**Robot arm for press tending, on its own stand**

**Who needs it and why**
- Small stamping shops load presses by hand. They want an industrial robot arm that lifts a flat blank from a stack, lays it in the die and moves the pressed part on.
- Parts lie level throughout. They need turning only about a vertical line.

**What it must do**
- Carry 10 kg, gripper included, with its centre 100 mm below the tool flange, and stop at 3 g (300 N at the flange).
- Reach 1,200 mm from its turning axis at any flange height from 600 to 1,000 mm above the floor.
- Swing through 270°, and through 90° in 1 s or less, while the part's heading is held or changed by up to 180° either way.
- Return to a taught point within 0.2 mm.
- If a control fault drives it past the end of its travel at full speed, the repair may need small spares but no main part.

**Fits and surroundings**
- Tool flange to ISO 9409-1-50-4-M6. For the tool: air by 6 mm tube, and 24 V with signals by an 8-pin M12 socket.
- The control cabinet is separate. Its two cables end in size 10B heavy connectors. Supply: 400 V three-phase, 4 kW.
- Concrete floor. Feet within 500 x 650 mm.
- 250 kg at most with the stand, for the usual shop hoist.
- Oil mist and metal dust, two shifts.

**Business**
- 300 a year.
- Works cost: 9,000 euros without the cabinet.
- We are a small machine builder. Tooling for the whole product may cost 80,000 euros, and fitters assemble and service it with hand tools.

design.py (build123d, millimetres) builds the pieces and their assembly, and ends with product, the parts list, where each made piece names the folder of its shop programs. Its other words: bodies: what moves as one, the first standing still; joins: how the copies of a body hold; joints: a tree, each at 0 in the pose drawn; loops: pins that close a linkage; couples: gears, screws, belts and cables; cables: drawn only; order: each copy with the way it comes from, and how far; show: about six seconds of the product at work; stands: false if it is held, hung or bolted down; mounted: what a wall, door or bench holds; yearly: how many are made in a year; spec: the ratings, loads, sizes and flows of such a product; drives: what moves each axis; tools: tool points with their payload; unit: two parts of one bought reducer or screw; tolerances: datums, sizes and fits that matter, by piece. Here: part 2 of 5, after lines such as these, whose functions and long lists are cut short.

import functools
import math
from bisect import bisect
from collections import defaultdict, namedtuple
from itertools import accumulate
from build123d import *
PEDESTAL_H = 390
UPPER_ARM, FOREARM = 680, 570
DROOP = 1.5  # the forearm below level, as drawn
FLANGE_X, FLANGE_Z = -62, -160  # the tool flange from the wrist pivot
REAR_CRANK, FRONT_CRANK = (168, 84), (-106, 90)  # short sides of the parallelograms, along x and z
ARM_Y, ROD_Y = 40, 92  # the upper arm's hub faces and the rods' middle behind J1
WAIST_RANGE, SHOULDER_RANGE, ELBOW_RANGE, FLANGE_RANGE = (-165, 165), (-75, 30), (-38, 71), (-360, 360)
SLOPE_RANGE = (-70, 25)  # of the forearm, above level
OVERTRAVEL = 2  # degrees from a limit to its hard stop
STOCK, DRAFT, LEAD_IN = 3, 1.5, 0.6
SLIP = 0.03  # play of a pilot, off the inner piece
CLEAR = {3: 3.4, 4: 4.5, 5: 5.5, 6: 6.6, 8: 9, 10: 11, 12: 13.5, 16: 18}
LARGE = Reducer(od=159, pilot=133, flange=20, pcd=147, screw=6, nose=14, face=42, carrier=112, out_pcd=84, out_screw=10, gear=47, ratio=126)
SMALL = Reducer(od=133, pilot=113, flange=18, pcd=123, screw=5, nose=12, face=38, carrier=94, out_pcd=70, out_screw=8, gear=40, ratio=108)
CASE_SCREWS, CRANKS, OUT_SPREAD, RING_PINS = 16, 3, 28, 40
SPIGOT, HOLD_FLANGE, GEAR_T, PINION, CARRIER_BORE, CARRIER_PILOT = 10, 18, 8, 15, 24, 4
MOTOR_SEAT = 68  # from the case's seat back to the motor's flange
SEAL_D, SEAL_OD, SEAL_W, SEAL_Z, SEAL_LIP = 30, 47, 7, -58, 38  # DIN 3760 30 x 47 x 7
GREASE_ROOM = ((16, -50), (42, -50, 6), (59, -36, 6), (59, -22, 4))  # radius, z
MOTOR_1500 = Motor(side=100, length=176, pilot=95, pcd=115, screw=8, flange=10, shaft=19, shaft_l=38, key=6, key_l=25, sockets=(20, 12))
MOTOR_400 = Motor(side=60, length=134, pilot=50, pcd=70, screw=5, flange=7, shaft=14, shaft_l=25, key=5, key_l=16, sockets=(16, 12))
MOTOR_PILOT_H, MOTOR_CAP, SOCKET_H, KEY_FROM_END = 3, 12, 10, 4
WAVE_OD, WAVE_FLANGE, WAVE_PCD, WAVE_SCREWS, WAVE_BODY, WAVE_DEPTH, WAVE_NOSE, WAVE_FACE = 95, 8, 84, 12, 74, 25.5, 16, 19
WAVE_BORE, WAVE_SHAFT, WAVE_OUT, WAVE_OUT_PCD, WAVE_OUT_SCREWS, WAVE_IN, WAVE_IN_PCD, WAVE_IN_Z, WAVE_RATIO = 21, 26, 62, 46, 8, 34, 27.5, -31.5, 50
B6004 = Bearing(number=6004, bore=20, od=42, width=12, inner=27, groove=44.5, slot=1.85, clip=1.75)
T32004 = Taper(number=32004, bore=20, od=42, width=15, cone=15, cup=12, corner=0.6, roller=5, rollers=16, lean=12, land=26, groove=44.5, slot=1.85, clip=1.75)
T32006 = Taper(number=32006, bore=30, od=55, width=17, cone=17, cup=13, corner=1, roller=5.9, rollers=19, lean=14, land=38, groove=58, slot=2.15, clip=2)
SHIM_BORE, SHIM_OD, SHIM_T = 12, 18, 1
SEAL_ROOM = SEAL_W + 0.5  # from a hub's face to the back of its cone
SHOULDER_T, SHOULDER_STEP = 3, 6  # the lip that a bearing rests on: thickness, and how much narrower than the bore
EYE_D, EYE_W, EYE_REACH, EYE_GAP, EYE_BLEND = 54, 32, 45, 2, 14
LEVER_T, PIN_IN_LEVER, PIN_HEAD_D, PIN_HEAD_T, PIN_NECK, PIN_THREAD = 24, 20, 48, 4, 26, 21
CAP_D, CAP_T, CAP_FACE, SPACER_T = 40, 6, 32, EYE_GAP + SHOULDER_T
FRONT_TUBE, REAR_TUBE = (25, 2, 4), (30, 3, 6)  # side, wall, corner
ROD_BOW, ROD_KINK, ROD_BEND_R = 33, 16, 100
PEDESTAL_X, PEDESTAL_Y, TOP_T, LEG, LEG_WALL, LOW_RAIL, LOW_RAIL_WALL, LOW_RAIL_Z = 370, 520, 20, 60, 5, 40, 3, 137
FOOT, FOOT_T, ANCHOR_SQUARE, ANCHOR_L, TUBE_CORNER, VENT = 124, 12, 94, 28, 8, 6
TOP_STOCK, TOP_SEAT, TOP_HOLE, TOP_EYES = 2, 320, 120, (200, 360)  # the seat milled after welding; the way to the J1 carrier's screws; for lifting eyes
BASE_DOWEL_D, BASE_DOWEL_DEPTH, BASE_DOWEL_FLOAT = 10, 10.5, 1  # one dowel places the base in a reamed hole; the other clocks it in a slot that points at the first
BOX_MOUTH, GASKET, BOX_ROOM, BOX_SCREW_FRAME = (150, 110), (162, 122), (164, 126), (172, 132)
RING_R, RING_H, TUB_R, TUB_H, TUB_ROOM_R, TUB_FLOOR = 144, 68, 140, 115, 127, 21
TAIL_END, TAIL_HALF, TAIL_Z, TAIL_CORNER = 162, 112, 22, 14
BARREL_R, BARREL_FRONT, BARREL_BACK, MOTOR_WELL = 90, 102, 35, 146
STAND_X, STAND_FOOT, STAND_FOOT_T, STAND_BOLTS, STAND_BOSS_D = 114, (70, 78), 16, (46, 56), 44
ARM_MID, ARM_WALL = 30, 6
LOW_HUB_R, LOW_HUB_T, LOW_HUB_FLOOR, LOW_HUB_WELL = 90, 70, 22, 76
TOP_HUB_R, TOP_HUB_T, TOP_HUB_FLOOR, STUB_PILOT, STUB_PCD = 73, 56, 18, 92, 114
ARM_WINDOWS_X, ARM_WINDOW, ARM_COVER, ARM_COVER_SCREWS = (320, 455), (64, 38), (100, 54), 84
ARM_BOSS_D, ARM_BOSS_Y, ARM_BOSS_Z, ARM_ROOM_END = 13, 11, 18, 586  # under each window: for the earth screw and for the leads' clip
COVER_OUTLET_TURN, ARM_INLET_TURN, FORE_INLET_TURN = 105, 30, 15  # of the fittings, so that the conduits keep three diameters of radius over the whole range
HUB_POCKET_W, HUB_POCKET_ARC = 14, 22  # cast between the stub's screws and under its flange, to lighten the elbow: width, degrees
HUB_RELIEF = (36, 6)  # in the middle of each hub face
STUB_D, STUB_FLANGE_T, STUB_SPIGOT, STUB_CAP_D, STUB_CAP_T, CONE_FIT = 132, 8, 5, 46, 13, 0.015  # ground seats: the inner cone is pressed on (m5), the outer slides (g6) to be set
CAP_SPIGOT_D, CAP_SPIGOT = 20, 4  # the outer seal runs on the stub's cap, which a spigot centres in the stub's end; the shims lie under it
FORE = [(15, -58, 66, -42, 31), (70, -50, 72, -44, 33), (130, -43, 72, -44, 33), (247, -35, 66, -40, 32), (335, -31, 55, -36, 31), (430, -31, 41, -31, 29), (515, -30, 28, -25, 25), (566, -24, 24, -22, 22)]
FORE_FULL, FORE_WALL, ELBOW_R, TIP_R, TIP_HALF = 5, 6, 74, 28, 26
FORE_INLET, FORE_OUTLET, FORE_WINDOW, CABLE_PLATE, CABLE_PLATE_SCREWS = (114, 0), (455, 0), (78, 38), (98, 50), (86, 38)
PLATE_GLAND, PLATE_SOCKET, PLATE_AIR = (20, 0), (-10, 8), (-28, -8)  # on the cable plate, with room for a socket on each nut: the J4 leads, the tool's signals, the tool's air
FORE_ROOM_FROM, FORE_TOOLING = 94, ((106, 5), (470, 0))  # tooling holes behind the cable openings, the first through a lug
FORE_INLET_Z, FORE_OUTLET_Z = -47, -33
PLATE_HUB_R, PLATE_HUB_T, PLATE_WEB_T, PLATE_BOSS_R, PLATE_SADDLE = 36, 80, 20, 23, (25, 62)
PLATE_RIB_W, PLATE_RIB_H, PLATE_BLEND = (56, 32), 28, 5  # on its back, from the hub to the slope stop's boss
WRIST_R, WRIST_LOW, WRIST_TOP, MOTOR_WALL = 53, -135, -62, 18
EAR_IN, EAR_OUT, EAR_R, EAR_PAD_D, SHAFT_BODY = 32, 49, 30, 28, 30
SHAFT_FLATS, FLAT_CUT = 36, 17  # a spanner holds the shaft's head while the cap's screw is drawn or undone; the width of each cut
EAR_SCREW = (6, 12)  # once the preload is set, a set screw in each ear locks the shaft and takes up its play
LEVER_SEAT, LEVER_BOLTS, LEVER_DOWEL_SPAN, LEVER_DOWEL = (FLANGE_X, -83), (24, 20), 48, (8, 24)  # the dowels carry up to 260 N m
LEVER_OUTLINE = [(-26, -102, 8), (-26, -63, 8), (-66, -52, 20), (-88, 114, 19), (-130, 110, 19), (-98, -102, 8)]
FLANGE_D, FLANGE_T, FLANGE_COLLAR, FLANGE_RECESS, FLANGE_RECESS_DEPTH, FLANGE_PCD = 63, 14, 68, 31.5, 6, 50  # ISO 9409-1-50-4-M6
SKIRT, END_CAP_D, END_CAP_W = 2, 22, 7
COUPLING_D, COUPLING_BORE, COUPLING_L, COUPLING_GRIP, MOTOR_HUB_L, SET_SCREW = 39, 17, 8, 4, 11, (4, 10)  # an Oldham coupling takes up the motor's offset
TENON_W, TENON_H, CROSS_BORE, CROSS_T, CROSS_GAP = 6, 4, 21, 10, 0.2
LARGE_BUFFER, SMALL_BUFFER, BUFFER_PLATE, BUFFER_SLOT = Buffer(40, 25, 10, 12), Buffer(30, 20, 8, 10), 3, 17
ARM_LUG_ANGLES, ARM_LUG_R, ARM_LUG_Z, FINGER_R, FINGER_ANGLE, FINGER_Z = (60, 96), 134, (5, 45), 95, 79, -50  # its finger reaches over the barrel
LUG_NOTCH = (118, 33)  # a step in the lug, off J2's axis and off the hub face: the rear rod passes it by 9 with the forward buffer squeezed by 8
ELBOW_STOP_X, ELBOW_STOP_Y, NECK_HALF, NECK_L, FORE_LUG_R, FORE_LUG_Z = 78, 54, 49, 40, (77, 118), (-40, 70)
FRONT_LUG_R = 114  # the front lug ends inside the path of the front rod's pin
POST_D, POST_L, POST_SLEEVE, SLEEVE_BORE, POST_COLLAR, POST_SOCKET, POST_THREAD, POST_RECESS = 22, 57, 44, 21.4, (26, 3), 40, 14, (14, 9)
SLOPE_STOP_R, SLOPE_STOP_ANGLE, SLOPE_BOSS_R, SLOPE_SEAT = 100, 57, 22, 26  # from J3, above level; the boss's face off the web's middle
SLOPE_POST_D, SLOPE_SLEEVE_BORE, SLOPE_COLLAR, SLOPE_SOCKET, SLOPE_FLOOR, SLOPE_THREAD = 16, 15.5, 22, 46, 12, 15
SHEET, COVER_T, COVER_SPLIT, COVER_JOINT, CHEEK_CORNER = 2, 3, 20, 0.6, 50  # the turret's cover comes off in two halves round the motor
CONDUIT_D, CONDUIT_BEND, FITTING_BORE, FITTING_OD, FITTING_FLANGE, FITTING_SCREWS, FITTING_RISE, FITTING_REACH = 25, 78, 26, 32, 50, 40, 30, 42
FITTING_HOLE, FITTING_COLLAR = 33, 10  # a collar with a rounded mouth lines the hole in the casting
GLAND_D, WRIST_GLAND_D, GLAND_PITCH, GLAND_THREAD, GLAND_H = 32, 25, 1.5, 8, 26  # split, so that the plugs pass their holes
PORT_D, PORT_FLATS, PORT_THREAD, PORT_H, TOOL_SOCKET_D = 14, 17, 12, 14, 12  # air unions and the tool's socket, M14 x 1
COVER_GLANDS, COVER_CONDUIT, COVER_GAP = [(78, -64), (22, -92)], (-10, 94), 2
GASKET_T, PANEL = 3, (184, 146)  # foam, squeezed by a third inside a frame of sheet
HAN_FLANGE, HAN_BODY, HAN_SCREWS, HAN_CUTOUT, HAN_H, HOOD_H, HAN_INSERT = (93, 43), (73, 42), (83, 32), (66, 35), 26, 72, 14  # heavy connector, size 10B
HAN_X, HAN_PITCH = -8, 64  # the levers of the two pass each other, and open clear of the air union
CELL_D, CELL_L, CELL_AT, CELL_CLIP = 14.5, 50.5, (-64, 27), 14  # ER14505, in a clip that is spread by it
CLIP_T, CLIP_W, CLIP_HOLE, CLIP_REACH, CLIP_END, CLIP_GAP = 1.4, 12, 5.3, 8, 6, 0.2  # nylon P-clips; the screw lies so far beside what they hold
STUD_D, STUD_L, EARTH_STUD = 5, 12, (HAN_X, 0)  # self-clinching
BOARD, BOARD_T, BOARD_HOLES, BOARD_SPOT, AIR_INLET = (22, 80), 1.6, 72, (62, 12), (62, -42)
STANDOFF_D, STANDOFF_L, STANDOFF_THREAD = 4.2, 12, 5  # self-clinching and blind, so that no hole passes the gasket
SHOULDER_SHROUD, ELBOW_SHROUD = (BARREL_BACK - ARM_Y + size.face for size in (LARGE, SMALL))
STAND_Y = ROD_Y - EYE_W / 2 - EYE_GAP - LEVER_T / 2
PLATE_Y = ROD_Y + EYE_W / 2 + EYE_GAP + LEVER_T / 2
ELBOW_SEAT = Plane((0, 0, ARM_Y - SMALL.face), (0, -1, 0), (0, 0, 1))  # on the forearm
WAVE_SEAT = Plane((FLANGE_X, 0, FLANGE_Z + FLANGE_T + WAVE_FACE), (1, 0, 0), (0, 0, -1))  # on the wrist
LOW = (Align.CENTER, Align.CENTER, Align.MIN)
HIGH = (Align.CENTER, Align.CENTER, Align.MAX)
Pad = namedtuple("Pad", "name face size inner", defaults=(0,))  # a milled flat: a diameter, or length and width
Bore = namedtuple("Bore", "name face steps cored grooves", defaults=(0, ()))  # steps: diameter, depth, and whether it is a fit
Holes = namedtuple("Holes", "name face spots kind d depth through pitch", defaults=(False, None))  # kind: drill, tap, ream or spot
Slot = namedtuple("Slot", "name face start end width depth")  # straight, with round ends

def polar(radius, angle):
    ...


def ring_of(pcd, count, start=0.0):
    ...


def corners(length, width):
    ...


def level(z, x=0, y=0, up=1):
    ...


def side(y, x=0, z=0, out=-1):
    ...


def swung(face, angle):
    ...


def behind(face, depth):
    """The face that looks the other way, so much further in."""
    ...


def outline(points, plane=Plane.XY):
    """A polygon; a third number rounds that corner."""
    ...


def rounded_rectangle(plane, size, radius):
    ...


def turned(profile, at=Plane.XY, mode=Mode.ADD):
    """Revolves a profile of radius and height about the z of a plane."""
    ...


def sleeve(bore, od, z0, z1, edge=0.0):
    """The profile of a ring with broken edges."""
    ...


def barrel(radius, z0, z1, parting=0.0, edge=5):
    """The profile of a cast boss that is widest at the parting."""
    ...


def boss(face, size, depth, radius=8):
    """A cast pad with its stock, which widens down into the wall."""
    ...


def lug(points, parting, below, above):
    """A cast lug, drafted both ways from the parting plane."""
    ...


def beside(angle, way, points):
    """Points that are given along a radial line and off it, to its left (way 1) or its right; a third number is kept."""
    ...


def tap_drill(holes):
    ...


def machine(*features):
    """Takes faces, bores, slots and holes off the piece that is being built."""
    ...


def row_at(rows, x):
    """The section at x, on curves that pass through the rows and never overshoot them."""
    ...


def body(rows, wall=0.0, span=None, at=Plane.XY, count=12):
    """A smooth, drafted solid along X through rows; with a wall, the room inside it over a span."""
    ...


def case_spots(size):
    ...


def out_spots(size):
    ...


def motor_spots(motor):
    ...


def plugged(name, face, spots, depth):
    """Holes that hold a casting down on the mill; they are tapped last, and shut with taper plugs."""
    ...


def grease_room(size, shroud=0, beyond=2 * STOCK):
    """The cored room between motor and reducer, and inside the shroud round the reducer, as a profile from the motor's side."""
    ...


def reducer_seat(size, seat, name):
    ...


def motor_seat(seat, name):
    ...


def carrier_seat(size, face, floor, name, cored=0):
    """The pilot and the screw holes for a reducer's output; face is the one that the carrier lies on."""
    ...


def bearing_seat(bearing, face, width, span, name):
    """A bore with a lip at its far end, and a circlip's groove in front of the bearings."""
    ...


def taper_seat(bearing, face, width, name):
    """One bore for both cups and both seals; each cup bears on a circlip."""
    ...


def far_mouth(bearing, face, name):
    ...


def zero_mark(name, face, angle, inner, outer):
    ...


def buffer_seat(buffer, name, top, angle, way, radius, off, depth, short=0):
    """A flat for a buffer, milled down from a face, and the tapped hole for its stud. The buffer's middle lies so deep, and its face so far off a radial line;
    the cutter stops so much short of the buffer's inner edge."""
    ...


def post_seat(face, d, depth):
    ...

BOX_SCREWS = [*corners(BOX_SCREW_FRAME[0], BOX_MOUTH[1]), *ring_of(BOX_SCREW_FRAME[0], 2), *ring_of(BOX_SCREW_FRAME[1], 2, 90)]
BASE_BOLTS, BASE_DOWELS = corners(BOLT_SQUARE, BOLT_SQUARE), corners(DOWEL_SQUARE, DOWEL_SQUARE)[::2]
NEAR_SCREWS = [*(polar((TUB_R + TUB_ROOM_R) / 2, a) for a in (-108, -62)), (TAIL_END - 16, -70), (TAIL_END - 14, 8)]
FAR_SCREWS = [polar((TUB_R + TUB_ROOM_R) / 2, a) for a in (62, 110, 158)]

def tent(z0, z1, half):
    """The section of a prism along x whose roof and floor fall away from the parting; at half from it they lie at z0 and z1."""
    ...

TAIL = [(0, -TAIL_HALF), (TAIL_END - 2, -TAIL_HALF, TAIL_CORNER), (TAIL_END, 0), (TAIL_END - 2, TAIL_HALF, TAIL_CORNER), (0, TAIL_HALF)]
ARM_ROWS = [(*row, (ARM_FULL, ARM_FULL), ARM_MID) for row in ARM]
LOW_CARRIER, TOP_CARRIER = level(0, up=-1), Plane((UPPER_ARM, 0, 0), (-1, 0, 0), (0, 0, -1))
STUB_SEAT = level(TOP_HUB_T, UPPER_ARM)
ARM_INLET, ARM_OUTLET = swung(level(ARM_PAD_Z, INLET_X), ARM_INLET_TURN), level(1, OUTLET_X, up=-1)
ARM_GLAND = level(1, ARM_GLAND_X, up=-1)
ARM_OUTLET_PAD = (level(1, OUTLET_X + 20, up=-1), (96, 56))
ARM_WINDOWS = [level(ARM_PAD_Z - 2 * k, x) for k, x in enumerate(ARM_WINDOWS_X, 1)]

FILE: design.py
FITTING_SPOTS = corners(FITTING_SCREWS, FITTING_SCREWS)
ARM_BOSSES = [level(ARM_BOSS_Z, x, ARM_BOSS_Y) for x in ARM_WINDOWS_X]
ARM_JIG = [plugged("tooling hole", level(floor + STOCK, x), [(0, 0)], floor + STOCK) for x, floor in ((0, LOW_HUB_FLOOR), (UPPER_ARM, TOP_HUB_FLOOR))]
ARM_FRONT = [Pad("J2 hub", LOW_CARRIER.offset(CARRIER_PILOT), 2 * LOW_HUB_R + 2, HUB_RELIEF[0] - 8), Pad("J3 hub", TOP_CARRIER.offset(CARRIER_PILOT), 2 * TOP_HUB_R + 2, HUB_RELIEF[0] - 8),
             Pad("outlet pad", ARM_OUTLET_PAD[0], (ARM_OUTLET_PAD[1][0] + 6, ARM_OUTLET_PAD[1][1] + 10)),
             *carrier_seat(LARGE, LOW_CARRIER, LOW_HUB_FLOOR, "J2", HUB_RELIEF[0] - 4), *carrier_seat(SMALL, TOP_CARRIER, TOP_HUB_FLOOR, "J3", HUB_RELIEF[0] - 4),
             zero_mark("J2", LOW_CARRIER.offset(CARRIER_PILOT), 90, LOW_HUB_R - 8, LOW_HUB_R + 4), zero_mark("J3", TOP_CARRIER.offset(CARRIER_PILOT), 180, TOP_HUB_R - 8, TOP_HUB_R + 4),
             Bore("conduit way", ARM_OUTLET, [(FITTING_HOLE, 14, False)]),
             Holes("fitting screws", ARM_OUTLET, FITTING_SPOTS, "tap", 4, 14, True),
             Holes("gland", ARM_GLAND, [(0, 0)], "tap", GLAND_D, 14, True, GLAND_PITCH)]
ARM_BACK = [Pad("stub seat", STUB_SEAT, 2 * TOP_HUB_R + 4, STUB_PILOT - 20),
            Pad("seat of the J2 screws", level(LOW_HUB_FLOOR), LARGE.out_pcd + 22, HUB_RELIEF[0]), Pad("seat of the J3 screws", level(TOP_HUB_FLOOR, UPPER_ARM), SMALL.out_pcd + 15, HUB_RELIEF[0]),
            Pad("inlet pad", ARM_INLET, (FITTING_FLANGE + 10, FITTING_FLANGE + 10)),
            *[Pad("window pad", face, (ARM_COVER[0] + 12, ARM_COVER[1] + 12)) for face in ARM_WINDOWS],
            *[Pad("boss under the window", face, ARM_BOSS_D + 2) for face in ARM_BOSSES],
            *[Holes("earth screw or clip", face, [(0, 0)], "tap", 5, 10) for face in ARM_BOSSES],
            Bore("stub pilot", STUB_SEAT, [(STUB_PILOT, STUB_SPIGOT + 1, True)], STUB_PILOT - 2 * STOCK),
            Holes("stub screws", STUB_SEAT, ring_of(STUB_PCD, 6, 30), "tap", 6, 14),
            Holes("fitting screws", ARM_INLET, FITTING_SPOTS, "tap", 4, 14, True),
            *[Holes("cover screws", face, ring_of(ARM_COVER_SCREWS, 2), "tap", 5, 15, True) for face in ARM_WINDOWS]]


@functools.cache
def upper_arm_skin():
    front = -CARRIER_PILOT - STOCK
    with BuildPart() as arm:
        add(body(ARM_ROWS))
        for x, radius, back in ((0, LOW_HUB_R, LOW_HUB_T), (UPPER_ARM, TOP_HUB_R, TOP_HUB_T + STOCK)):
            turned(barrel(radius, front, back, ARM_MID, 4), level(0, x))
            fillet(arm.edges(Select.NEW), 3)
        parting, (first, last) = level(ARM_MID), ARM_LUG_ANGLES
        lug([polar(LOW_HUB_R - 12, first), (*polar(ARM_LUG_R, first), 4), (*polar(ARM_LUG_R, FINGER_ANGLE), 30), (*polar(ARM_LUG_R, last), 4), polar(LOW_HUB_R - 12, last)], parting, ARM_MID - ARM_LUG_Z[0], ARM_LUG_Z[1] - ARM_MID)
        lug([(*polar(radius, angle), 4) for radius, angle in ((FINGER_R, first - 0.8), (ARM_LUG_R - 1, first - 0.6), (ARM_LUG_R - 1, FINGER_ANGLE - 1), (FINGER_R, FINGER_ANGLE - 1))], parting, ARM_MID - FINGER_Z, 0)
        notch = [(-ARM_LUG_R, LUG_NOTCH[0]), (ARM_LUG_R, LUG_NOTCH[0]), (ARM_LUG_R, ARM_LUG_R + 9), (-ARM_LUG_R, ARM_LUG_R + 9)]
        extrude(outline(notch, level(ARM_LUG_Z[1] + 1)), LUG_NOTCH[1] - ARM_LUG_Z[1] - 1, taper=DRAFT, mode=Mode.SUBTRACT)  # where the rear rod passes
        lug([(UPPER_ARM - ELBOW_STOP_X + x, y, 3) for x, y in corners(NECK_L, 2 * NECK_HALF)], parting, ARM_MID + 1, 8)  # flats for the J3 buffers
        for x, radius, floor in ((0, LOW_HUB_WELL, LOW_HUB_FLOOR + STOCK), (UPPER_ARM, STUB_PILOT / 2 - 2, TOP_HUB_FLOOR + STOCK)):
            turned([(0, floor), (radius - 1.5, floor, 4), (radius, floor + 50), (0, floor + 50)], level(0, x), Mode.SUBTRACT)
            turned([(0, HUB_RELIEF[1]), (HUB_RELIEF[0] / 2, HUB_RELIEF[1], 3), (HUB_RELIEF[0] / 2 + 2, front - 1), (0, front - 1)], level(0, x), Mode.SUBTRACT)
        with BuildSketch(STUB_SEAT.offset(STOCK)):
            with PolarLocations(0, 6):
                SlotArc(Edge.make_circle(STUB_PCD / 2 + 1, start_angle=-HUB_POCKET_ARC / 2, end_angle=HUB_POCKET_ARC / 2), HUB_POCKET_W)
        extrude(amount=ARM_MID + 1 - TOP_HUB_T - STOCK, taper=DRAFT, mode=Mode.SUBTRACT)
        boss(*ARM_OUTLET_PAD, 10)
        boss(ARM_INLET, (FITTING_FLANGE + 2, FITTING_FLANGE + 2), 10)
        for face in ARM_WINDOWS:
            boss(face, (ARM_COVER[0] + 2, ARM_COVER[1] + 2), 12)
    return arm.part


@functools.cache
def upper_arm_room():
    with BuildPart() as room:
        add(body(ARM_ROWS, ARM_WALL, (LOW_HUB_R + 12, ARM_ROOM_END)))
        for face in ARM_BOSSES:
            turned([(0, -12), (ARM_BOSS_D / 2 + 2, -12), (ARM_BOSS_D / 2, 2), (0, 2)], face, Mode.SUBTRACT)
        for face in ARM_WINDOWS:
            extrude(rounded_rectangle(face, ARM_WINDOW, 12), 25, both=True)
        turned(sleeve(0, FITTING_HOLE, -25, 25), ARM_INLET)
    return room.part


def make_upper_arm():
    with BuildPart() as arm:
        add(upper_arm_skin())
        add(upper_arm_room(), mode=Mode.SUBTRACT)
        machine(*ARM_JIG, *ARM_FRONT, *ARM_BACK)
    return arm.part


# ================================================================ Forearm
FORE_ROWS = [(*row, (FORE_FULL, FORE_FULL), 0) for row in FORE]
ELBOW_MOUTH, TIP_FACE = level(BARREL_BACK), level(-TIP_HALF, FOREARM, up=-1)
FORE_IN, FORE_OUT = swung(level(FORE_INLET_Z, *FORE_INLET, -1), FORE_INLET_TURN), level(FORE_OUTLET_Z, *FORE_OUTLET, -1)
FORE_JIG = [plugged("tooling hole", level(z + 1, *spot), [(0, 0)], 2 * FORE_WALL) for spot, z in zip(FORE_TOOLING, (FORE_LUG_Z[1], round(row_at(FORE_ROWS, FORE_TOOLING[1][0])[4])))]
THROUGH_LUG = FORE_JIG[0]._replace(kind="drill", d=tap_drill(FORE_JIG[0]), depth=FORE_LUG_Z[1] - 20)
FORE_BACK = [Pad("barrel's mouth", ELBOW_MOUTH, 2 * ELBOW_R + 2, SMALL.od - 12), Pad("tip", level(TIP_HALF, FOREARM), 2 * TIP_R + 2),
             Bore("J3 reducer seat", ELBOW_MOUTH, [(SMALL.od + 3, ELBOW_SHROUD, False)], SMALL.pilot - 2 * STOCK),
             *reducer_seat(SMALL, ELBOW_SEAT, "J3"), far_mouth(T32004, level(TIP_HALF, FOREARM), "wrist bearings"),
             zero_mark("J3", ELBOW_MOUTH, 90, SMALL.od / 2, ELBOW_R + 4)]  # with the arms square to each other
# Each lug stops J3 with a buffer on one face, and the forearm's slope with the other. Angles run upward from the forearm:
# the upper arm's at the J3 stop, the side on which the lug lies, and the face that the elbow plate's post meets.
POST_HALF = math.degrees(math.asin(POST_SLEEVE / 2 / SLOPE_STOP_R))
FORE_LUGS = [(DROOP - 90 - elbow + way * OVERTRAVEL, way, SLOPE_STOP_ANGLE - slope - way * (OVERTRAVEL + POST_HALF)) for elbow, slope, way in zip(ELBOW_RANGE, SLOPE_RANGE[::-1], (1, -1))]
ELBOW_STOPS = [buffer_seat(SMALL_BUFFER, "J3 buffer", level(FORE_LUG_Z[1] + 1), arm, way, ELBOW_STOP_X, NECK_HALF, FORE_LUG_Z[1] + 1 - ELBOW_STOP_Y) for arm, way, _ in FORE_LUGS]
# The neck behind the motor's pilot is bored with it, and the reducer's pilot is clocked from that bore, so that the two are in line within 0.03
ELBOW_DATUM = Bore("J3 datum", behind(ELBOW_SEAT, MOTOR_SEAT - MOTOR_PILOT_H - 1), [(SEAL_LIP, MOTOR_SEAT + GREASE_ROOM[0][1] - MOTOR_PILOT_H, True)], 2 * GREASE_ROOM[0][0])
FORE_FRONT = [Pad("J3 motor seat", behind(ELBOW_SEAT, MOTOR_SEAT), 2 * ELBOW_R + 2), Pad("tip", TIP_FACE, 2 * TIP_R + 2),
              Pad("inlet pad", FORE_IN, (FITTING_FLANGE + 10, FITTING_FLANGE + 10)), Pad("outlet pad", FORE_OUT, (CABLE_PLATE[0] + 10, CABLE_PLATE[1] + 10)),
              *motor_seat(ELBOW_SEAT, "J3"),
              taper_seat(T32004, TIP_FACE, 2 * TIP_HALF, "wrist bearings"),
              Holes("fitting screws", FORE_IN, FITTING_SPOTS, "tap", 4, 14),
              Holes("cable plate screws", FORE_OUT, corners(*CABLE_PLATE_SCREWS), "tap", 4, 20, True)]


@functools.cache
def forearm_skin():
    with BuildPart() as arm:
        add(body(FORE_ROWS))
        turned(barrel(ELBOW_R, ARM_Y - SMALL.face - MOTOR_SEAT - STOCK, BARREL_BACK + STOCK))
        fillet(arm.edges(Select.NEW), 8)
        seat, edge, (inner, outer) = NECK_HALF + SMALL_BUFFER.height - 4, ELBOW_STOP_X + SMALL_BUFFER.d / 2 + 3, FORE_LUG_R
        for upper_arm, way, face in FORE_LUGS:
            tip = beside(upper_arm, way, [(ELBOW_STOP_X - 9, seat, 3), (edge, seat, 4), (edge, seat + 16, 6)]) + beside(face, way, [(outer if way < 0 else FRONT_LUG_R, 1.4, 5)])
            root = beside(face, way, [(ELBOW_R - 12, 1.4)]) + beside(upper_arm, way, [(ELBOW_R - 20, 28)])
            if way < 0:  # the rear lug has a root on the barrel; the front one stands on the arm
                lug(tip + root, Plane.XY, -FORE_LUG_Z[0], BARREL_BACK - 2)
            lug(tip + beside(face, way, [(inner, 1.4, 4)]) + beside(upper_arm, way, [(ELBOW_STOP_X - 22, seat - 8, 4)]), Plane.XY, 0, FORE_LUG_Z[1])
        turned(barrel(TIP_R, -TIP_HALF - 2, TIP_HALF + 2, edge=2), level(0, FOREARM))
        fillet(arm.edges(Select.NEW), 3)
        boss(FORE_IN, (FITTING_FLANGE + 2, FITTING_FLANGE + 2), 10)
        fillet(arm.edges(Select.NEW), 3)
        boss(FORE_OUT, (CABLE_PLATE[0] + 2, CABLE_PLATE[1] + 2), 16)
    return arm.part


@functools.cache
def forearm_room():
    with BuildPart() as room:
        add(body(FORE_ROWS, FORE_WALL, (FORE_ROOM_FROM, FOREARM - TIP_R - 10)))
        extrude(rounded_rectangle(FORE_OUT, FORE_WINDOW, 8), 22, both=True)
        turned(sleeve(0, FITTING_HOLE, -22, 22), FORE_IN)
    return room.part


def make_forearm():
    with BuildPart() as arm:
        add(forearm_skin())
        add(forearm_room(), mode=Mode.SUBTRACT)
        turned(grease_room(SMALL, ELBOW_SHROUD), ELBOW_SEAT, Mode.SUBTRACT)
        machine(*FORE_JIG, THROUGH_LUG, *FORE_BACK, *FORE_FRONT, ELBOW_DATUM, *ELBOW_STOPS[0], *ELBOW_STOPS[1])
    return arm.part


# ================================================================ Elbow plate
PLATE_PINS = (REAR_CRANK, FRONT_CRANK)
PLATE_HUB_FACE = level(LEVER_T / 2 - PLATE_HUB_T, up=-1)
PLATE_BACK = [Pad("hub", PLATE_HUB_FACE, 2 * PLATE_HUB_R + 2), *[Pad("cap side", level(-LEVER_T / 2, *pin, -1), 2 * PLATE_BOSS_R + 2) for pin in PLATE_PINS],
              taper_seat(T32006, PLATE_HUB_FACE, PLATE_HUB_T, "plate bearings"),
              *[Bore("pin seat", level(-LEVER_T / 2, *pin, -1), [(B6004.bore, LEVER_T + STOCK, True)]) for pin in PLATE_PINS]]
PLATE_FRONT = [Pad("hub", level(LEVER_T / 2), 2 * PLATE_HUB_R + 2), *[Pad("rod side", level(LEVER_T / 2, *pin), 2 * PLATE_BOSS_R + 2) for pin in PLATE_PINS],
               far_mouth(T32006, level(LEVER_T / 2), "plate bearings")]
SLOPE_FACE = level(SLOPE_SEAT, *polar(SLOPE_STOP_R, 180 - SLOPE_STOP_ANGLE))
SLOPE_BACK = behind(SLOPE_FACE, SLOPE_SOCKET + SLOPE_FLOOR)
PLATE_POST = [*post_seat(SLOPE_FACE, SLOPE_POST_D, SLOPE_SOCKET), Holes("stop's screw", SLOPE_FACE.offset(-SLOPE_SOCKET), [(0, 0)], "drill", CLEAR[8], SLOPE_FLOOR + 3, True),
              Holes("seat of the stop's screw", SLOPE_BACK.offset(2), [(0, 0)], "spot", 16, 2)]


@functools.cache
def elbow_plate_skin():
    (rx, ry), (fx, fy), r, half = REAR_CRANK, FRONT_CRANK, PLATE_BOSS_R - 3, PLATE_WEB_T / 2
    toward, lobe = 180 - SLOPE_STOP_ANGLE, SLOPE_BOSS_R + PLATE_BLEND + 2
    with BuildSketch() as web:
        add(outline([(-24, -22), (16, -28), (rx + 9, ry - r + 2, 3), (rx - 4, ry + r, 3), (*PLATE_SADDLE, 120), (fx + 4, fy + r, 3), (fx - 13, fy - r + 5, 3)]))
        with Locations(Location(polar(SLOPE_STOP_R, toward), toward + 180)):
            Circle(lobe)
        fillet([v for v in web.vertices() if math.dist((v.X, v.Y), polar(SLOPE_STOP_R, toward)) < lobe + 0.01], 2 * PLATE_BLEND)
    with BuildPart() as plate:
        extrude(web.sketch, half, both=True, taper=6)
        turned(barrel(SLOPE_BOSS_R, -SLOPE_SOCKET - SLOPE_FLOOR - 2, 2, -SLOPE_SEAT, 2), SLOPE_FACE)
        fillet(plate.edges(Select.NEW), PLATE_BLEND)
        root, tip = (width / 2 for width in PLATE_RIB_W)
        lug(beside(toward, 1, [(0, -root), (SLOPE_STOP_R, -tip), (SLOPE_STOP_R, tip), (0, root)]), Plane.XY, PLATE_RIB_H, 0)
        fillet(plate.edges(Select.NEW), 3)
        turned(barrel(PLATE_HUB_R, LEVER_T / 2 - PLATE_HUB_T - 2, LEVER_T / 2 + 2, edge=2))
        fillet(plate.edges(Select.NEW).filter_by(lambda e: e.center().Z < 0.1 - half), 3)
        for pin in PLATE_PINS:
            turned(barrel(PLATE_BOSS_R, -LEVER_T / 2 - 2, LEVER_T / 2 + 2, edge=2), level(0, *pin))
    return plate.part


def make_elbow_plate():
    with BuildPart() as plate:
        add(elbow_plate_skin())
        machine(*PLATE_BACK, *PLATE_FRONT, *PLATE_POST)
    return plate.part


# ================================================================ Wrist housing
WRIST_MOTOR_SEAT, WRIST_MOUTH = level(WRIST_TOP, FLANGE_X), level(WRIST_LOW, FLANGE_X, up=-1)
LEVER_FACE = side(STAND_Y - LEVER_T / 2, *LEVER_SEAT, 1)
LEVER_DOWELS = ring_of(LEVER_DOWEL_SPAN, 2)
EAR_SEAT = side(TIP_HALF + EYE_GAP)
EAR_BORES = [(out * (EAR_IN + EAR_OUT) / 2, d) for out, d in ((-1, SHAFT_BODY), (1, T32004.bore))]
EAR_JIG = [Holes("set screw", level(EAR_R, 0, y), [(0, 0)], "tap", EAR_SCREW[0], EAR_R - d / 2 + 4, True) for y, d in EAR_BORES]
WRIST_BELOW = [Pad("mouth", WRIST_MOUTH, 2 * WRIST_R + 4, WAVE_BODY - 20),
               Bore("reducer seat", WRIST_MOUTH, [(WAVE_OD + 1, WAVE_FLANGE, False), (WAVE_BODY, WAVE_FLANGE + WAVE_DEPTH + 1, True)], WAVE_BODY - 2 * STOCK),
               Bore("motor pilot", behind(WRIST_MOTOR_SEAT, MOTOR_WALL), [(MOTOR_400.pilot, MOTOR_WALL + 1, True)], MOTOR_400.pilot - 2 * STOCK),
               Holes("reducer screws", WAVE_SEAT, ring_of(WAVE_PCD, WAVE_SCREWS), "tap", 3, 9), zero_mark("J4", WRIST_MOUTH, 180, WAVE_OD / 2 - 1, WRIST_R + 4)]
WRIST_ABOVE = [Pad("motor seat", level(WRIST_TOP, FLANGE_X - 12), (2 * WRIST_R + 2, 2 * EAR_IN - 1)), Pad("motor seat's rim", level(WRIST_TOP, FLANGE_X + 38), (30, 2 * TIP_HALF - 2)),
               Holes("motor screws", WRIST_MOTOR_SEAT, motor_spots(MOTOR_400), "tap", MOTOR_400.screw, 11)]
WRIST_FRONT = [Pad("near ear", side(-EAR_OUT), 2 * EAR_R + 2), Bore("near ear", side(-EAR_OUT), [(SHAFT_BODY, EAR_OUT - EAR_IN + 2, True)]),
               Pad("far ear's pad", EAR_SEAT, EAR_PAD_D + 1), Bore("far ear", EAR_SEAT, [(B6004.bore, EAR_OUT - TIP_HALF + STOCK, True)])]
WRIST_BACK = [Pad("far ear", side(EAR_OUT, out=1), 2 * EAR_R + 2), Pad("lever seat", LEVER_FACE, (LEVER_DOWEL_SPAN + 36, 2 * (LEVER_SEAT[1] - WRIST_LOW) + 20)),
              Holes("lever screws", LEVER_FACE, corners(*LEVER_BOLTS), "tap", 6, 13), Holes("lever dowels", LEVER_FACE, LEVER_DOWELS, "ream", LEVER_DOWEL[0], LEVER_DOWEL[1] / 2)]


@functools.cache
def wrist_pot():
    with BuildPart() as pot:
        turned([(0, WRIST_LOW - 2 * STOCK), (WRIST_R, WRIST_LOW - 2 * STOCK), (WRIST_R, WRIST_TOP - 22, 30), (WRIST_R - 9, WRIST_TOP + 2 * STOCK), (0, WRIST_TOP + 2 * STOCK)], level(0, FLANGE_X))
        extrude(tent(WRIST_LOW - 2, WRIST_TOP + 1, WRIST_R), 200, both=True, mode=Mode.INTERSECT)
    return pot.part


@functools.cache
def wrist_skin():
    ear = [(FLANGE_X + 2, WRIST_TOP - 8), (FLANGE_X + 14, WRIST_LOW + 16, 6), (FLANGE_X + 44, WRIST_LOW + 22, 20), (EAR_R - 4, -10), (-EAR_R + 8, 16)]
    with BuildPart() as wrist:
        add(wrist_pot())
        for out in (-1, 1):
            extrude(outline(ear, side(out * EAR_IN)), EAR_OUT - EAR_IN - 3, dir=(0, out, 0), taper=4)
            turned([(0, 0), (EAR_R, 0), (EAR_R - 1, EAR_OUT - EAR_IN + 2, 2), (0, EAR_OUT - EAR_IN + 2)], side(out * EAR_IN, out=out))
        turned([(0, -5), (EAR_PAD_D / 2 + 3, -5), (EAR_PAD_D / 2, 0), (EAR_PAD_D / 2 - 1, 2), (0, 2)], EAR_SEAT)
        extrude(rounded_rectangle(LEVER_FACE.offset(2), (LEVER_DOWEL_SPAN + 20, LEVER_BOLTS[1] + 16), 8), 26, dir=(0, -1, 0), taper=-3)
    return wrist.part


WRIST_ROOM = [(0, -20), (WAVE_BODY / 2 - STOCK, -20), (WAVE_BODY / 2 - STOCK, 42, 4), (MOTOR_400.pilot / 2 - STOCK, 62, 3), (MOTOR_400.pilot / 2 - STOCK, 82), (0, 82)]

def make_wrist_housing():
    with BuildPart() as wrist:
        add(wrist_skin())
        turned(WRIST_ROOM, level(WRIST_LOW, FLANGE_X), Mode.SUBTRACT)
        machine(*WRIST_BELOW, *WRIST_ABOVE, *WRIST_FRONT, *WRIST_BACK, *EAR_JIG)
        turned([(0, 0), (MOTOR_400.pilot / 2 + LEAD_IN, 0), (0, -MOTOR_400.pilot / 2 - LEAD_IN)], WRIST_MOTOR_SEAT, Mode.SUBTRACT)  # the motor's lead-in
    return wrist.part


# ================================================================ Wrist lever; x and y as the wrist's x and z, z toward the viewer from the rod's side
LEVER_TOP = level(LEVER_T, *LEVER_SEAT)
LEVER_HOLES = [Bore("pin seat", level(LEVER_T, *FRONT_CRANK), [(B6004.bore, LEVER_T + 0.5, True)]),
               Holes("screws", LEVER_TOP, corners(*LEVER_BOLTS), "drill", CLEAR[6], LEVER_T + 0.5, True),
               Holes("dowels", LEVER_TOP, LEVER_DOWELS, "ream", LEVER_DOWEL[0], LEVER_DOWEL[1] / 2 + 0.5)]


def make_wrist_lever():
    with BuildPart() as lever:
        extrude(outline(LEVER_OUTLINE), LEVER_T)
        machine(*LEVER_HOLES)
    return lever.part


# ================================================================ Levelling rods
EYE_SEAT = bearing_seat(B6004, level(EYE_W / 2), EYE_W, 2 * B6004.width, "bearings")
KINK_AT = (ROD_BOW / math.tan(math.radians(ROD_KINK)), ROD_BOW)
REAR_ROD_LINE = [polar(EYE_REACH, ROD_KINK), KINK_AT, (UPPER_ARM - KINK_AT[0], ROD_BOW), (UPPER_ARM - polar(EYE_REACH, ROD_KINK)[0], polar(EYE_REACH, ROD_KINK)[1])]
FRONT_TUBE_L = FOREARM - 2 * EYE_REACH
REAR_ROD_VENT = Holes("vent", level(REAR_TUBE[0] / 2, KINK_AT[0] + ROD_BEND_R, ROD_BOW), [(0, 0)], "drill", VENT, REAR_TUBE[1] + 1, True)  # for welding


def eye_outline():
    with BuildSketch() as eye:
        Circle(EYE_D / 2)
        Rectangle(EYE_REACH, REAR_TUBE[0], align=(Align.MIN, Align.CENTER))
        fillet([v for v in eye.vertices() if 0 < v.X < EYE_D / 2], EYE_BLEND)
    return eye.sketch


def make_rod_eye():
    with BuildPart() as eye:
        extrude(eye_outline(), EYE_W / 2, both=True)
        machine(EYE_SEAT)
    return eye.part


def square_tube(plane, size, wall, corner):
    with BuildSketch(plane) as tube:
        RectangleRounded(size, size, corner)
        RectangleRounded(size - 2 * wall, size - 2 * wall, corner - wall, mode=Mode.SUBTRACT)
    return tube.sketch


def make_rear_rod_tube():
    with BuildPart() as tube:
        with BuildLine() as line:
            FilletPolyline(*REAR_ROD_LINE, radius=ROD_BEND_R)
        sweep(square_tube(Plane(REAR_ROD_LINE[0], (0, 0, 1), polar(1, ROD_KINK)), *REAR_TUBE), line.wire())
        machine(REAR_ROD_VENT)
    return tube.part


def vent(size, wall):
    return Holes("vent", level(-size / 2, up=-1), [(0, 0)], "drill", VENT, wall + 1, True)


def sawn_tube(size, wall, corner, length, vented=True):
    """Square tube along x, with a vent for welding in one wall."""
    with BuildPart() as tube:
        extrude(square_tube(Plane.YZ, size, wall, corner), length / 2, both=True)
        if vented:
            machine(vent(size, wall))
    return tube.part


def make_front_rod_tube():
    return sawn_tube(*FRONT_TUBE, FRONT_TUBE_L)


# ================================================================ Pedestal
LEG_L = PEDESTAL_H - TOP_T - FOOT_T
LEG_SPOTS = corners(PEDESTAL_X - LEG, PEDESTAL_Y - LEG)
TUBES = {"Leg": (LEG, LEG_WALL, TUBE_CORNER, LEG_L, False),
         "Short top rail": (LEG, LEG_WALL, TUBE_CORNER, PEDESTAL_X - 2 * LEG, True), "Long top rail": (LEG, LEG_WALL, TUBE_CORNER, PEDESTAL_Y - 2 * LEG, True),
         "Short low rail": (LOW_RAIL, LOW_RAIL_WALL, TUBE_CORNER, PEDESTAL_X - 2 * LEG, True), "Long low rail": (LOW_RAIL, LOW_RAIL_WALL, TUBE_CORNER, PEDESTAL_Y - 2 * LEG, True)}
TOP_LIFTING = Holes("lifting eyes", level(TOP_T + TOP_STOCK), corners(*TOP_EYES), "tap", 10, TOP_T + TOP_STOCK + 4, True)
TOP_HOLES = [TOP_LIFTING, Holes("base bolts", level(TOP_T), BASE_BOLTS, "tap", 16, TOP_T + 5, True), Holes("dowels", level(TOP_T), BASE_DOWELS, "ream", BASE_DOWEL_D, 10)]


def make_leg():
    return sawn_tube(*TUBES["Leg"])


def make_short_top_rail():
    return sawn_tube(*TUBES["Short top rail"])


def make_long_top_rail():
    return sawn_tube(*TUBES["Long top rail"])


def make_short_low_rail():
    return sawn_tube(*TUBES["Short low rail"])


def make_long_low_rail():
    return sawn_tube(*TUBES["Long low rail"])


def top_plate_blank():
    return pierced((PEDESTAL_X, PEDESTAL_Y), TUBE_CORNER, TOP_T + TOP_STOCK, (TOP_HOLE, [(0, 0)]))


def make_top_plate():
    with BuildPart() as plate:
        add(top_plate_blank())
        with Locations((0, 0, TOP_T)):
            Box(PEDESTAL_X, TOP_SEAT, TOP_STOCK, align=LOW, mode=Mode.SUBTRACT)
        machine(*TOP_HOLES)
    return plate.part


def pierced(size, corner, thickness, *holes, window=None):
    """A flat plate; holes are pairs of diameter and spots."""
    with BuildPart() as plate:
        with BuildSketch():
            RectangleRounded(*size, corner)
            for d, spots in holes:
                with Locations(*spots):
                    Circle(d / 2, mode=Mode.SUBTRACT)
            if window:
                with Locations(*window[2]):
                    RectangleRounded(*window[0], window[1], mode=Mode.SUBTRACT)
        extrude(amount=thickness)
    return plate.part


def make_foot_plate():
    return pierced((FOOT, FOOT), 8, FOOT_T, (14, corners(ANCHOR_SQUARE, ANCHOR_SQUARE)), (20, [(0, 0)]))


# ================================================================ Covers
HAN_SPOTS = [(HAN_X, -HAN_PITCH / 2), (HAN_X, HAN_PITCH / 2)]  # power, signal
HAN_HOLES = [(x + u, y + v) for u, v in HAN_SPOTS for x, y in corners(*HAN_SCREWS)]
CLIP_SPOTS = [(CELL_AT[0] + CELL_CLIP / 2 + CLIP_REACH, k * CELL_AT[1]) for k in (1, -1)]
BOARD_SPOTS = ring_of(BOARD_HOLES, 2, 90)
STANDOFF_SPOTS = [(BOARD_SPOT[0], BOARD_SPOT[1] + y) for _, y in BOARD_SPOTS]
CLINCH_HOLES = [Holes("studs", level(SHEET), [*CLIP_SPOTS, EARTH_STUD], "ream", STUD_D, SHEET + 2, True), Holes("standoffs", level(SHEET), STANDOFF_SPOTS, "ream", STANDOFF_D, SHEET + 2, True)]


def connector_plate_blank():
    return pierced(PANEL, 6, SHEET, (CLEAR[5], BOX_SCREWS), (CLEAR[4], HAN_HOLES), (PORT_D + 0.3, [AIR_INLET]), window=(HAN_CUTOUT, 2, HAN_SPOTS))


def make_connector_plate():
    with BuildPart() as plate:
        add(connector_plate_blank())
        machine(*CLINCH_HOLES)
    return plate.part


def make_gasket_frame():
    return pierced(PANEL, 6, SHEET, (CLEAR[5], BOX_SCREWS), window=(GASKET, 10, [(0, 0)]))


def make_connector_gasket():
    return pierced([size - 0.6 for size in GASKET], 10, GASKET_T, window=(BOX_MOUTH, 8, [(0, 0)]))


def make_arm_cover():
    return pierced(ARM_COVER, 8, SHEET, (CLEAR[5], ring_of(ARM_COVER_SCREWS, 2)))


def make_cable_plate():
    return pierced(CABLE_PLATE, 7, SHEET, (CLEAR[4], corners(*CABLE_PLATE_SCREWS)), (WRIST_GLAND_D + 0.3, [PLATE_GLAND]), (PORT_D + 0.3, [PLATE_SOCKET, PLATE_AIR]))


def make_battery_board():
    return pierced(BOARD, 2, BOARD_T, (3.2, BOARD_SPOTS))


def cover_half(edge, *holes):
    """The part of the turret's top that lies inside an edge, clear of the motor."""
    with BuildPart() as cover:
        with BuildSketch():
            Circle(TUB_R)
            add(outline(TAIL))
            add(outline(edge), mode=Mode.INTERSECT)
            RegularPolygon(COVER_MOTOR, 8, major_radius=False, rotation=22.5, mode=Mode.SUBTRACT)
            for d, spots in holes:
                with Locations(*spots):
                    Circle(d / 2, mode=Mode.SUBTRACT)
        extrude(amount=COVER_T)
    return cover.part


COVER_MOTOR, COVER_STAND, BEYOND = MOTOR_1500.side / 2 + COVER_GAP, (STAND_X - STAND_FOOT[0] / 2 - COVER_GAP, STAND_Y - STAND_FOOT[1] / 2 - COVER_GAP), 2 * TAIL_END
COVER_OUTLET = swung(level(COVER_T, *COVER_CONDUIT), COVER_OUTLET_TURN)  # its fitting leads the shoulder's conduit out wide of the upper arm's hub
COVER_OUTLET_SPOTS = [tuple(COVER_OUTLET.from_local_coords(spot))[:2] for spot in FITTING_SPOTS]


def make_near_cover():
    (x, y), cheek = COVER_STAND, -COVER_MOTOR - 1
    edge = [(BEYOND, y), (x, y), (x, COVER_SPLIT), (0, COVER_SPLIT), (0, -y), (cheek, -y), (cheek, CHEEK_CORNER - 120), (cheek - 5, -91, CHEEK_CORNER), (cheek - 17, -107), (cheek - 17, -BEYOND), (BEYOND, -BEYOND)]
    return cover_half(edge, (CLEAR[5], NEAR_SCREWS), (GLAND_D + 0.3, COVER_GLANDS))


def make_far_cover():
    (x, y), split = COVER_STAND, COVER_SPLIT + COVER_JOINT
    edge = [(x - COVER_JOINT, split), (x - COVER_JOINT, BEYOND), (-BEYOND, BEYOND), (-BEYOND, BARREL_BACK + 1), (-COVER_MOTOR - 1, BARREL_BACK + 1, 8), (-COVER_MOTOR - 1, y), (0, y), (0, split)]
    return cover_half(edge, (CLEAR[5], FAR_SCREWS), (FITTING_HOLE, [COVER_CONDUIT]), (CLEAR[4], COVER_OUTLET_SPOTS))


# ================================================================ Turned pieces, each a profile of radius and z
def stepped(*steps, bore=()):
    """A profile from steps of diameter, z from and z to, with a lead-in on each outer corner; bore likewise, from the top down."""
    def contour(rows, out):
        points = []
        for k, (d, a, b) in enumerate(rows):
            way = math.copysign(0.5, b - a)
            proud = [not 0 <= j < len(rows) or out * (d - rows[j][0]) > 2 for j in (k - 1, k + 1)]
            points += [(d / 2 - out * 0.5, a), (d / 2, a + way)] if proud[0] else [(d / 2, a)]
            points += [(d / 2, b - way), (d / 2 - out * 0.5, b)] if proud[1] else [(d / 2, b)]
        return points
    return contour(steps, 1) + (contour(bore, -1) if bore else [(0, steps[-1][2]), (0, steps[0][1])])


def turned_piece(profile, *features):
    with BuildPart() as piece:
        turned(profile)
        machine(*features)
    return piece.part


def spacer(bore, od, length):
    return stepped((od, 0, length), bore=[(bore, length, 0)])


BEARINGS_FROM = SHOULDER_T - EYE_W / 2  # along a rod's pin, from the eye's middle
BEARINGS_TO, LEVER_FROM = BEARINGS_FROM + 2 * B6004.width, -EYE_W / 2 - EYE_GAP - LEVER_T
PIN_END, HEAD_FROM = LEVER_FROM + LEVER_T - PIN_IN_LEVER, EYE_W / 2 + 1
ROD_PIN = stepped((B6004.bore - SLIP, PIN_END, BEARINGS_FROM), (B6004.bore, BEARINGS_FROM, BEARINGS_TO), (PIN_NECK, BEARINGS_TO, HEAD_FROM), (PIN_HEAD_D, HEAD_FROM, HEAD_FROM + PIN_HEAD_T))
ROD_PIN_THREAD = Holes("cap screw", level(PIN_END, up=-1), [(0, 0)], "tap", 10, PIN_THREAD)
TIP_FROM, TIP_SPAN = SEAL_ROOM - TIP_HALF, 2 * (TIP_HALF - SEAL_ROOM)  # along the wrist shaft, from the forearm's middle; over both cones
SHAFT_END, SHAFT_TOP = SHIM_T - EAR_OUT, EAR_OUT + 1 + PIN_HEAD_T
WRIST_SHAFT = stepped((B6004.bore - SLIP, SHAFT_END, TIP_FROM), (B6004.bore, TIP_FROM, TIP_FROM + TIP_SPAN), (T32004.land, TIP_FROM + TIP_SPAN, EAR_IN - 3),
                      (SHAFT_BODY - SLIP, EAR_IN - 3, EAR_OUT + 1), (CAP_D, EAR_OUT + 1, SHAFT_TOP))
WRIST_SHAFT_THREAD = Holes("cap screw", level(SHAFT_END, up=-1), [(0, 0)], "tap", 10, PIN_THREAD)
WRIST_SHAFT_FLATS = [Slot("spanner flat", level(SHAFT_TOP), *beside(0, way, [(x, (SHAFT_FLATS + FLAT_CUT) / 2) for x in (-CAP_D / 2, CAP_D / 2)]), FLAT_CUT, PIN_HEAD_T + 1) for way in (1, -1)]
STUB_FROM = PLATE_Y - LEVER_T / 2 + SEAL_ROOM - ARM_Y - TOP_HUB_T  # where its bearings begin
STUB_SPAN = PLATE_HUB_T - 2 * SEAL_ROOM
STUB_STEP, STUB_END = STUB_FROM + T32006.cone + 2, STUB_FROM + STUB_SPAN - SHIM_T
ELBOW_STUB = stepped((STUB_PILOT - SLIP, -STUB_SPIGOT, 0), (STUB_D, 0, STUB_FLANGE_T), (T32006.land, STUB_FLANGE_T, STUB_FROM),
                     (T32006.bore + CONE_FIT, STUB_FROM, STUB_STEP), (T32006.bore - CONE_FIT, STUB_STEP, STUB_END))
STUB_RECESS = Bore("recess for the cap", level(STUB_END), [(CAP_SPIGOT_D, CAP_SPIGOT, True)])
STUB_HOLES = [Holes("cap screw", level(STUB_END), [(0, 0)], "tap", 10, PIN_THREAD), Holes("flange screws", level(STUB_FLANGE_T), ring_of(STUB_PCD, 6, 30), "drill", CLEAR[6], STUB_FLANGE_T + 1, True)]
PIVOT_CAP = stepped((CAP_FACE, 0, 2), (CAP_D, 2, CAP_T), bore=[(CLEAR[10], CAP_T, 0)])
STUB_CAP = stepped((CAP_SPIGOT_D - SLIP, -CAP_SPIGOT, 0), (T32006.land, 0, SEAL_ROOM + 1.5), (STUB_CAP_D, SEAL_ROOM + 1.5, STUB_CAP_T), bore=[(CLEAR[10], STUB_CAP_T, -CAP_SPIGOT)])
SLEEVE_L = SEAL_ROOM + EYE_GAP
PIVOT_SPACER, SEAL_SLEEVE = (spacer(B6004.bore + 0.2, PIN_NECK, length) for length in (SPACER_T, SLEEVE_L))
POST_GRIP, SLEEVE_END = POST_L - POST_RECESS[1], POST_L - POST_COLLAR[1]
STOP_POST = [*stepped((POST_D - SLIP, -POST_SOCKET, SLEEVE_END), (POST_COLLAR[0], SLEEVE_END, POST_L))[:-2],
             (POST_RECESS[0] / 2, POST_L), (POST_RECESS[0] / 2, POST_GRIP), (CLEAR[8] / 2, POST_GRIP), (CLEAR[8] / 2, -POST_SOCKET)]
SLOPE_POST = stepped((SLOPE_POST_D - SLIP, -SLOPE_SOCKET, SLEEVE_END), (SLOPE_COLLAR, SLEEVE_END, POST_L))
SLOPE_POST_THREAD = Holes("screw", level(-SLOPE_SOCKET, up=-1), [(0, 0)], "tap", 8, SLOPE_THREAD)


def tenon(top, angle):
    """The two cuts that leave a tenon across a hub."""
    off, reach = (TENON_W - SLIP + COUPLING_D / 2) / 2, COUPLING_D / 2 + 2
    return [Slot("side of the tenon", top, *beside(angle, way, [(-reach, off), (reach, off)]), COUPLING_D / 2, TENON_H) for way in (1, -1)]


COUPLING_TOP = COUPLING_L + TENON_H
COUPLING = stepped((COUPLING_D, -SKIRT, COUPLING_TOP), bore=[(COUPLING_BORE, COUPLING_TOP, 0), (WAVE_IN + SLIP, 0, -SKIRT)])
COUPLING_HOLES = [Holes("screw seats", level(COUPLING_L), ring_of(WAVE_IN_PCD, 6, 30), "spot", 6, COUPLING_L - COUPLING_GRIP), Holes("screws", level(COUPLING_L), ring_of(WAVE_IN_PCD, 6, 30), "drill", CLEAR[3], COUPLING_L + 1, True)]
COUPLING_TENON = tenon(level(COUPLING_TOP), 0)
CROSS_DISC = spacer(CROSS_BORE, COUPLING_D, CROSS_T)
CROSS_SLOTS = [Slot("slot", face, *ring_of(COUPLING_D + TENON_W, 2, angle), TENON_W, TENON_H) for face, angle in ((level(0, up=-1), 0), (level(CROSS_T), 90))]
MOTOR_HUB, MOTOR_HUB_TENON = stepped((COUPLING_D, -TENON_H, MOTOR_HUB_L), bore=[(MOTOR_400.shaft, MOTOR_HUB_L, -TENON_H)]), tenon(level(-TENON_H, up=-1), 90)
SET_HOLES = [Holes("set screw", Plane((*polar(COUPLING_D / 2, angle), MOTOR_HUB_L / 2), (0, 0, 1), (*polar(1, angle), 0)), [(0, 0)], "tap", SET_SCREW[0], COUPLING_D / 2 - 4, True) for angle in (0, 90)]  # on the key, and on the shaft
TOOL_FLANGE = stepped((FLANGE_COLLAR, -SKIRT, 6), (FLANGE_D, 6, FLANGE_T), bore=[(FLANGE_RECESS, FLANGE_T, FLANGE_T - FLANGE_RECESS_DEPTH), (END_CAP_D, FLANGE_T - FLANGE_RECESS_DEPTH, 0), (WAVE_OUT + SLIP, 0, -SKIRT)])
FLANGE_GRIP = 7
FLANGE_HOLES = [Holes("screw seats", level(FLANGE_T), ring_of(WAVE_OUT_PCD, WAVE_OUT_SCREWS, 22.5), "spot", 8, FLANGE_T - FLANGE_GRIP),
                Holes("screws", level(FLANGE_T), ring_of(WAVE_OUT_PCD, WAVE_OUT_SCREWS, 22.5), "drill", CLEAR[4], FLANGE_T + 1, True),
                Holes("tool screws", level(FLANGE_T), ring_of(FLANGE_PCD, 4, 45), "tap", 6, 9), Holes("tool dowel", level(FLANGE_T), [(FLANGE_PCD / 2, 0)], "ream", 6, 8),
                zero_mark("J4", level(FLANGE_T), 180, FLANGE_D / 2 - 2.5, FLANGE_D / 2 + 4)]


def keyway_top(motor):
    """From the axis to the floor of a hub's keyway, DIN 6885."""
    return motor.shaft / 2 + motor.key / 2 - 0.2


def make_rod_pin():
    return turned_piece(ROD_PIN, ROD_PIN_THREAD)


def make_wrist_shaft():
    return turned_piece(WRIST_SHAFT, *WRIST_SHAFT_FLATS, WRIST_SHAFT_THREAD)


def make_elbow_stub():
    return turned_piece(ELBOW_STUB, STUB_RECESS, *STUB_HOLES)


def make_pivot_cap():
    return turned_piece(PIVOT_CAP)


def make_pivot_spacer():
    return turned_piece(PIVOT_SPACER)


def make_seal_sleeve():
    return turned_piece(SEAL_SLEEVE)


def make_stub_cap():
    return turned_piece(STUB_CAP)


def make_stop_post():
    return turned_piece(STOP_POST)


def make_slope_post():
    return turned_piece(SLOPE_POST, SLOPE_POST_THREAD)


def make_wrist_coupling():
    return turned_piece(COUPLING, *COUPLING_TENON, *COUPLING_HOLES)


def make_cross_disc():
    return turned_piece(CROSS_DISC, *CROSS_SLOTS)


def make_motor_hub():
    with BuildPart() as hub:
        turned(MOTOR_HUB)
        machine(*MOTOR_HUB_TENON, *SET_HOLES)
        Box(keyway_top(MOTOR_400), MOTOR_400.key, 3 * MOTOR_HUB_L, align=(Align.MIN, Align.CENTER, Align.CENTER), mode=Mode.SUBTRACT)
    return hub.part


def make_tool_flange():
    return turned_piece(TOOL_FLANGE, *FLANGE_HOLES)


# ================================================================ Bought: cycloidal reducers; the teeth of their spur gears are drawn as pitch circles
def race(size):
    """Radii of the main bearings' seats on the carrier and in the case."""
    return size.carrier / 2 - 6, size.carrier / 2 + 4


def crank_spots(size):
    return ring_of(size.gear + PINION, CRANKS)


def posts(size, play=0.0):
    with BuildSketch() as sketch:
        with PolarLocations(size.out_pcd / 2 - 5, CRANKS, 180 / CRANKS):
            SlotOverall(size.gear * 0.7 + 2 * play, 14 + 2 * play, rotation=90)
    return sketch.sketch


MAIN_W, DISC_T, CRANK_D, RING_PIN_D, OUT_THREAD, OUT_SEAL_W = 9, 7.5, 14, 4, 15, 4
CORD, CORD_SQUEEZED, CASE_CORD_Z, FACE_CORD_D = 2, 1.55, -5, 48  # O-rings


def make_reducer_case(size):
    inner, pilot, end = race(size)[1], (size.pilot - SLIP) / 2, size.flange + size.nose
    with BuildPart() as case:
        turned([(inner, -SPIGOT), (pilot - 1, -SPIGOT), (pilot, 1 - SPIGOT), (pilot, 0), (size.od / 2, 0), (size.od / 2, size.flange), (pilot, size.flange), (pilot, end - 1), (pilot - 1, end), (inner, end)])
        turned(sleeve(size.pilot - 2 * CORD_SQUEEZED, size.od, CASE_CORD_Z - 0.7 * CORD, CASE_CORD_Z + 0.7 * CORD), mode=Mode.SUBTRACT)
        with PolarLocations(inner, RING_PINS):
            Cylinder(RING_PIN_D / 2, 2 * DISC_T + 0.5, align=LOW)
        with Locations(*case_spots(size)):
            Hole(CLEAR[size.screw] / 2)
    return case.part


def make_reducer_carrier(size):
    seat, r, front = race(size)[0] - 0.05, (size.carrier - SLIP) / 2, size.flange - 2
    with BuildPart() as carrier:
        turned([(CARRIER_BORE / 2, -HOLD_FLANGE), (seat + 3, -HOLD_FLANGE), (seat + 3, -SPIGOT - 0.1), (seat, -SPIGOT - 0.1), (seat, -0.5), (CARRIER_BORE / 2, -0.5)])
        turned([(CARRIER_BORE / 2, front), (seat, front), (seat, front + MAIN_W + 0.1), (r, front + MAIN_W + 0.1), (r, size.face - 1), (r - 1, size.face), (CARRIER_BORE / 2, size.face)])
        extrude(Pos(0, 0, -1) * posts(size), front + 2)
        turned(sleeve(FACE_CORD_D, FACE_CORD_D + 2.8 * CORD, size.face - CORD_SQUEEZED, size.face), mode=Mode.SUBTRACT)
        with Locations(*[(x, y, front + 6) for x, y in crank_spots(size)]):
            Cylinder(CRANK_D / 2, 2 * size.face, align=HIGH, mode=Mode.SUBTRACT)
        with Locations(*[(x, y, size.face) for x, y in out_spots(size)]):
            Cylinder(size.out_screw / 2, OUT_THREAD, align=HIGH, mode=Mode.SUBTRACT)
    return carrier.part


def make_reducer_disc(size):
    """A lobed disc, drawn at the middle of its orbit."""
    tip = race(size)[1] - RING_PIN_D / 2 - 0.2
    with BuildPart() as disc:
        with BuildSketch():
            Circle(tip)
            with PolarLocations(tip + 1, RING_PINS - 1):
                Circle(0.75 * RING_PIN_D, mode=Mode.SUBTRACT)
            add(posts(size, 1.5), mode=Mode.SUBTRACT)
            with Locations(*crank_spots(size)):
                Circle(CRANK_D / 2, mode=Mode.SUBTRACT)
            Circle(CARRIER_BORE / 2, mode=Mode.SUBTRACT)
        extrude(amount=DISC_T)
    return disc.part


def make_reducer_crank(size):
    back, r = -HOLD_FLANGE - GEAR_T, size.gear / 2 - 0.2
    return turned_piece([(0, back), (r, back), (r, -HOLD_FLANGE - 0.3), (CRANK_D / 2, -HOLD_FLANGE - 0.3), (CRANK_D / 2, size.flange + 4), (0, size.flange + 4)])
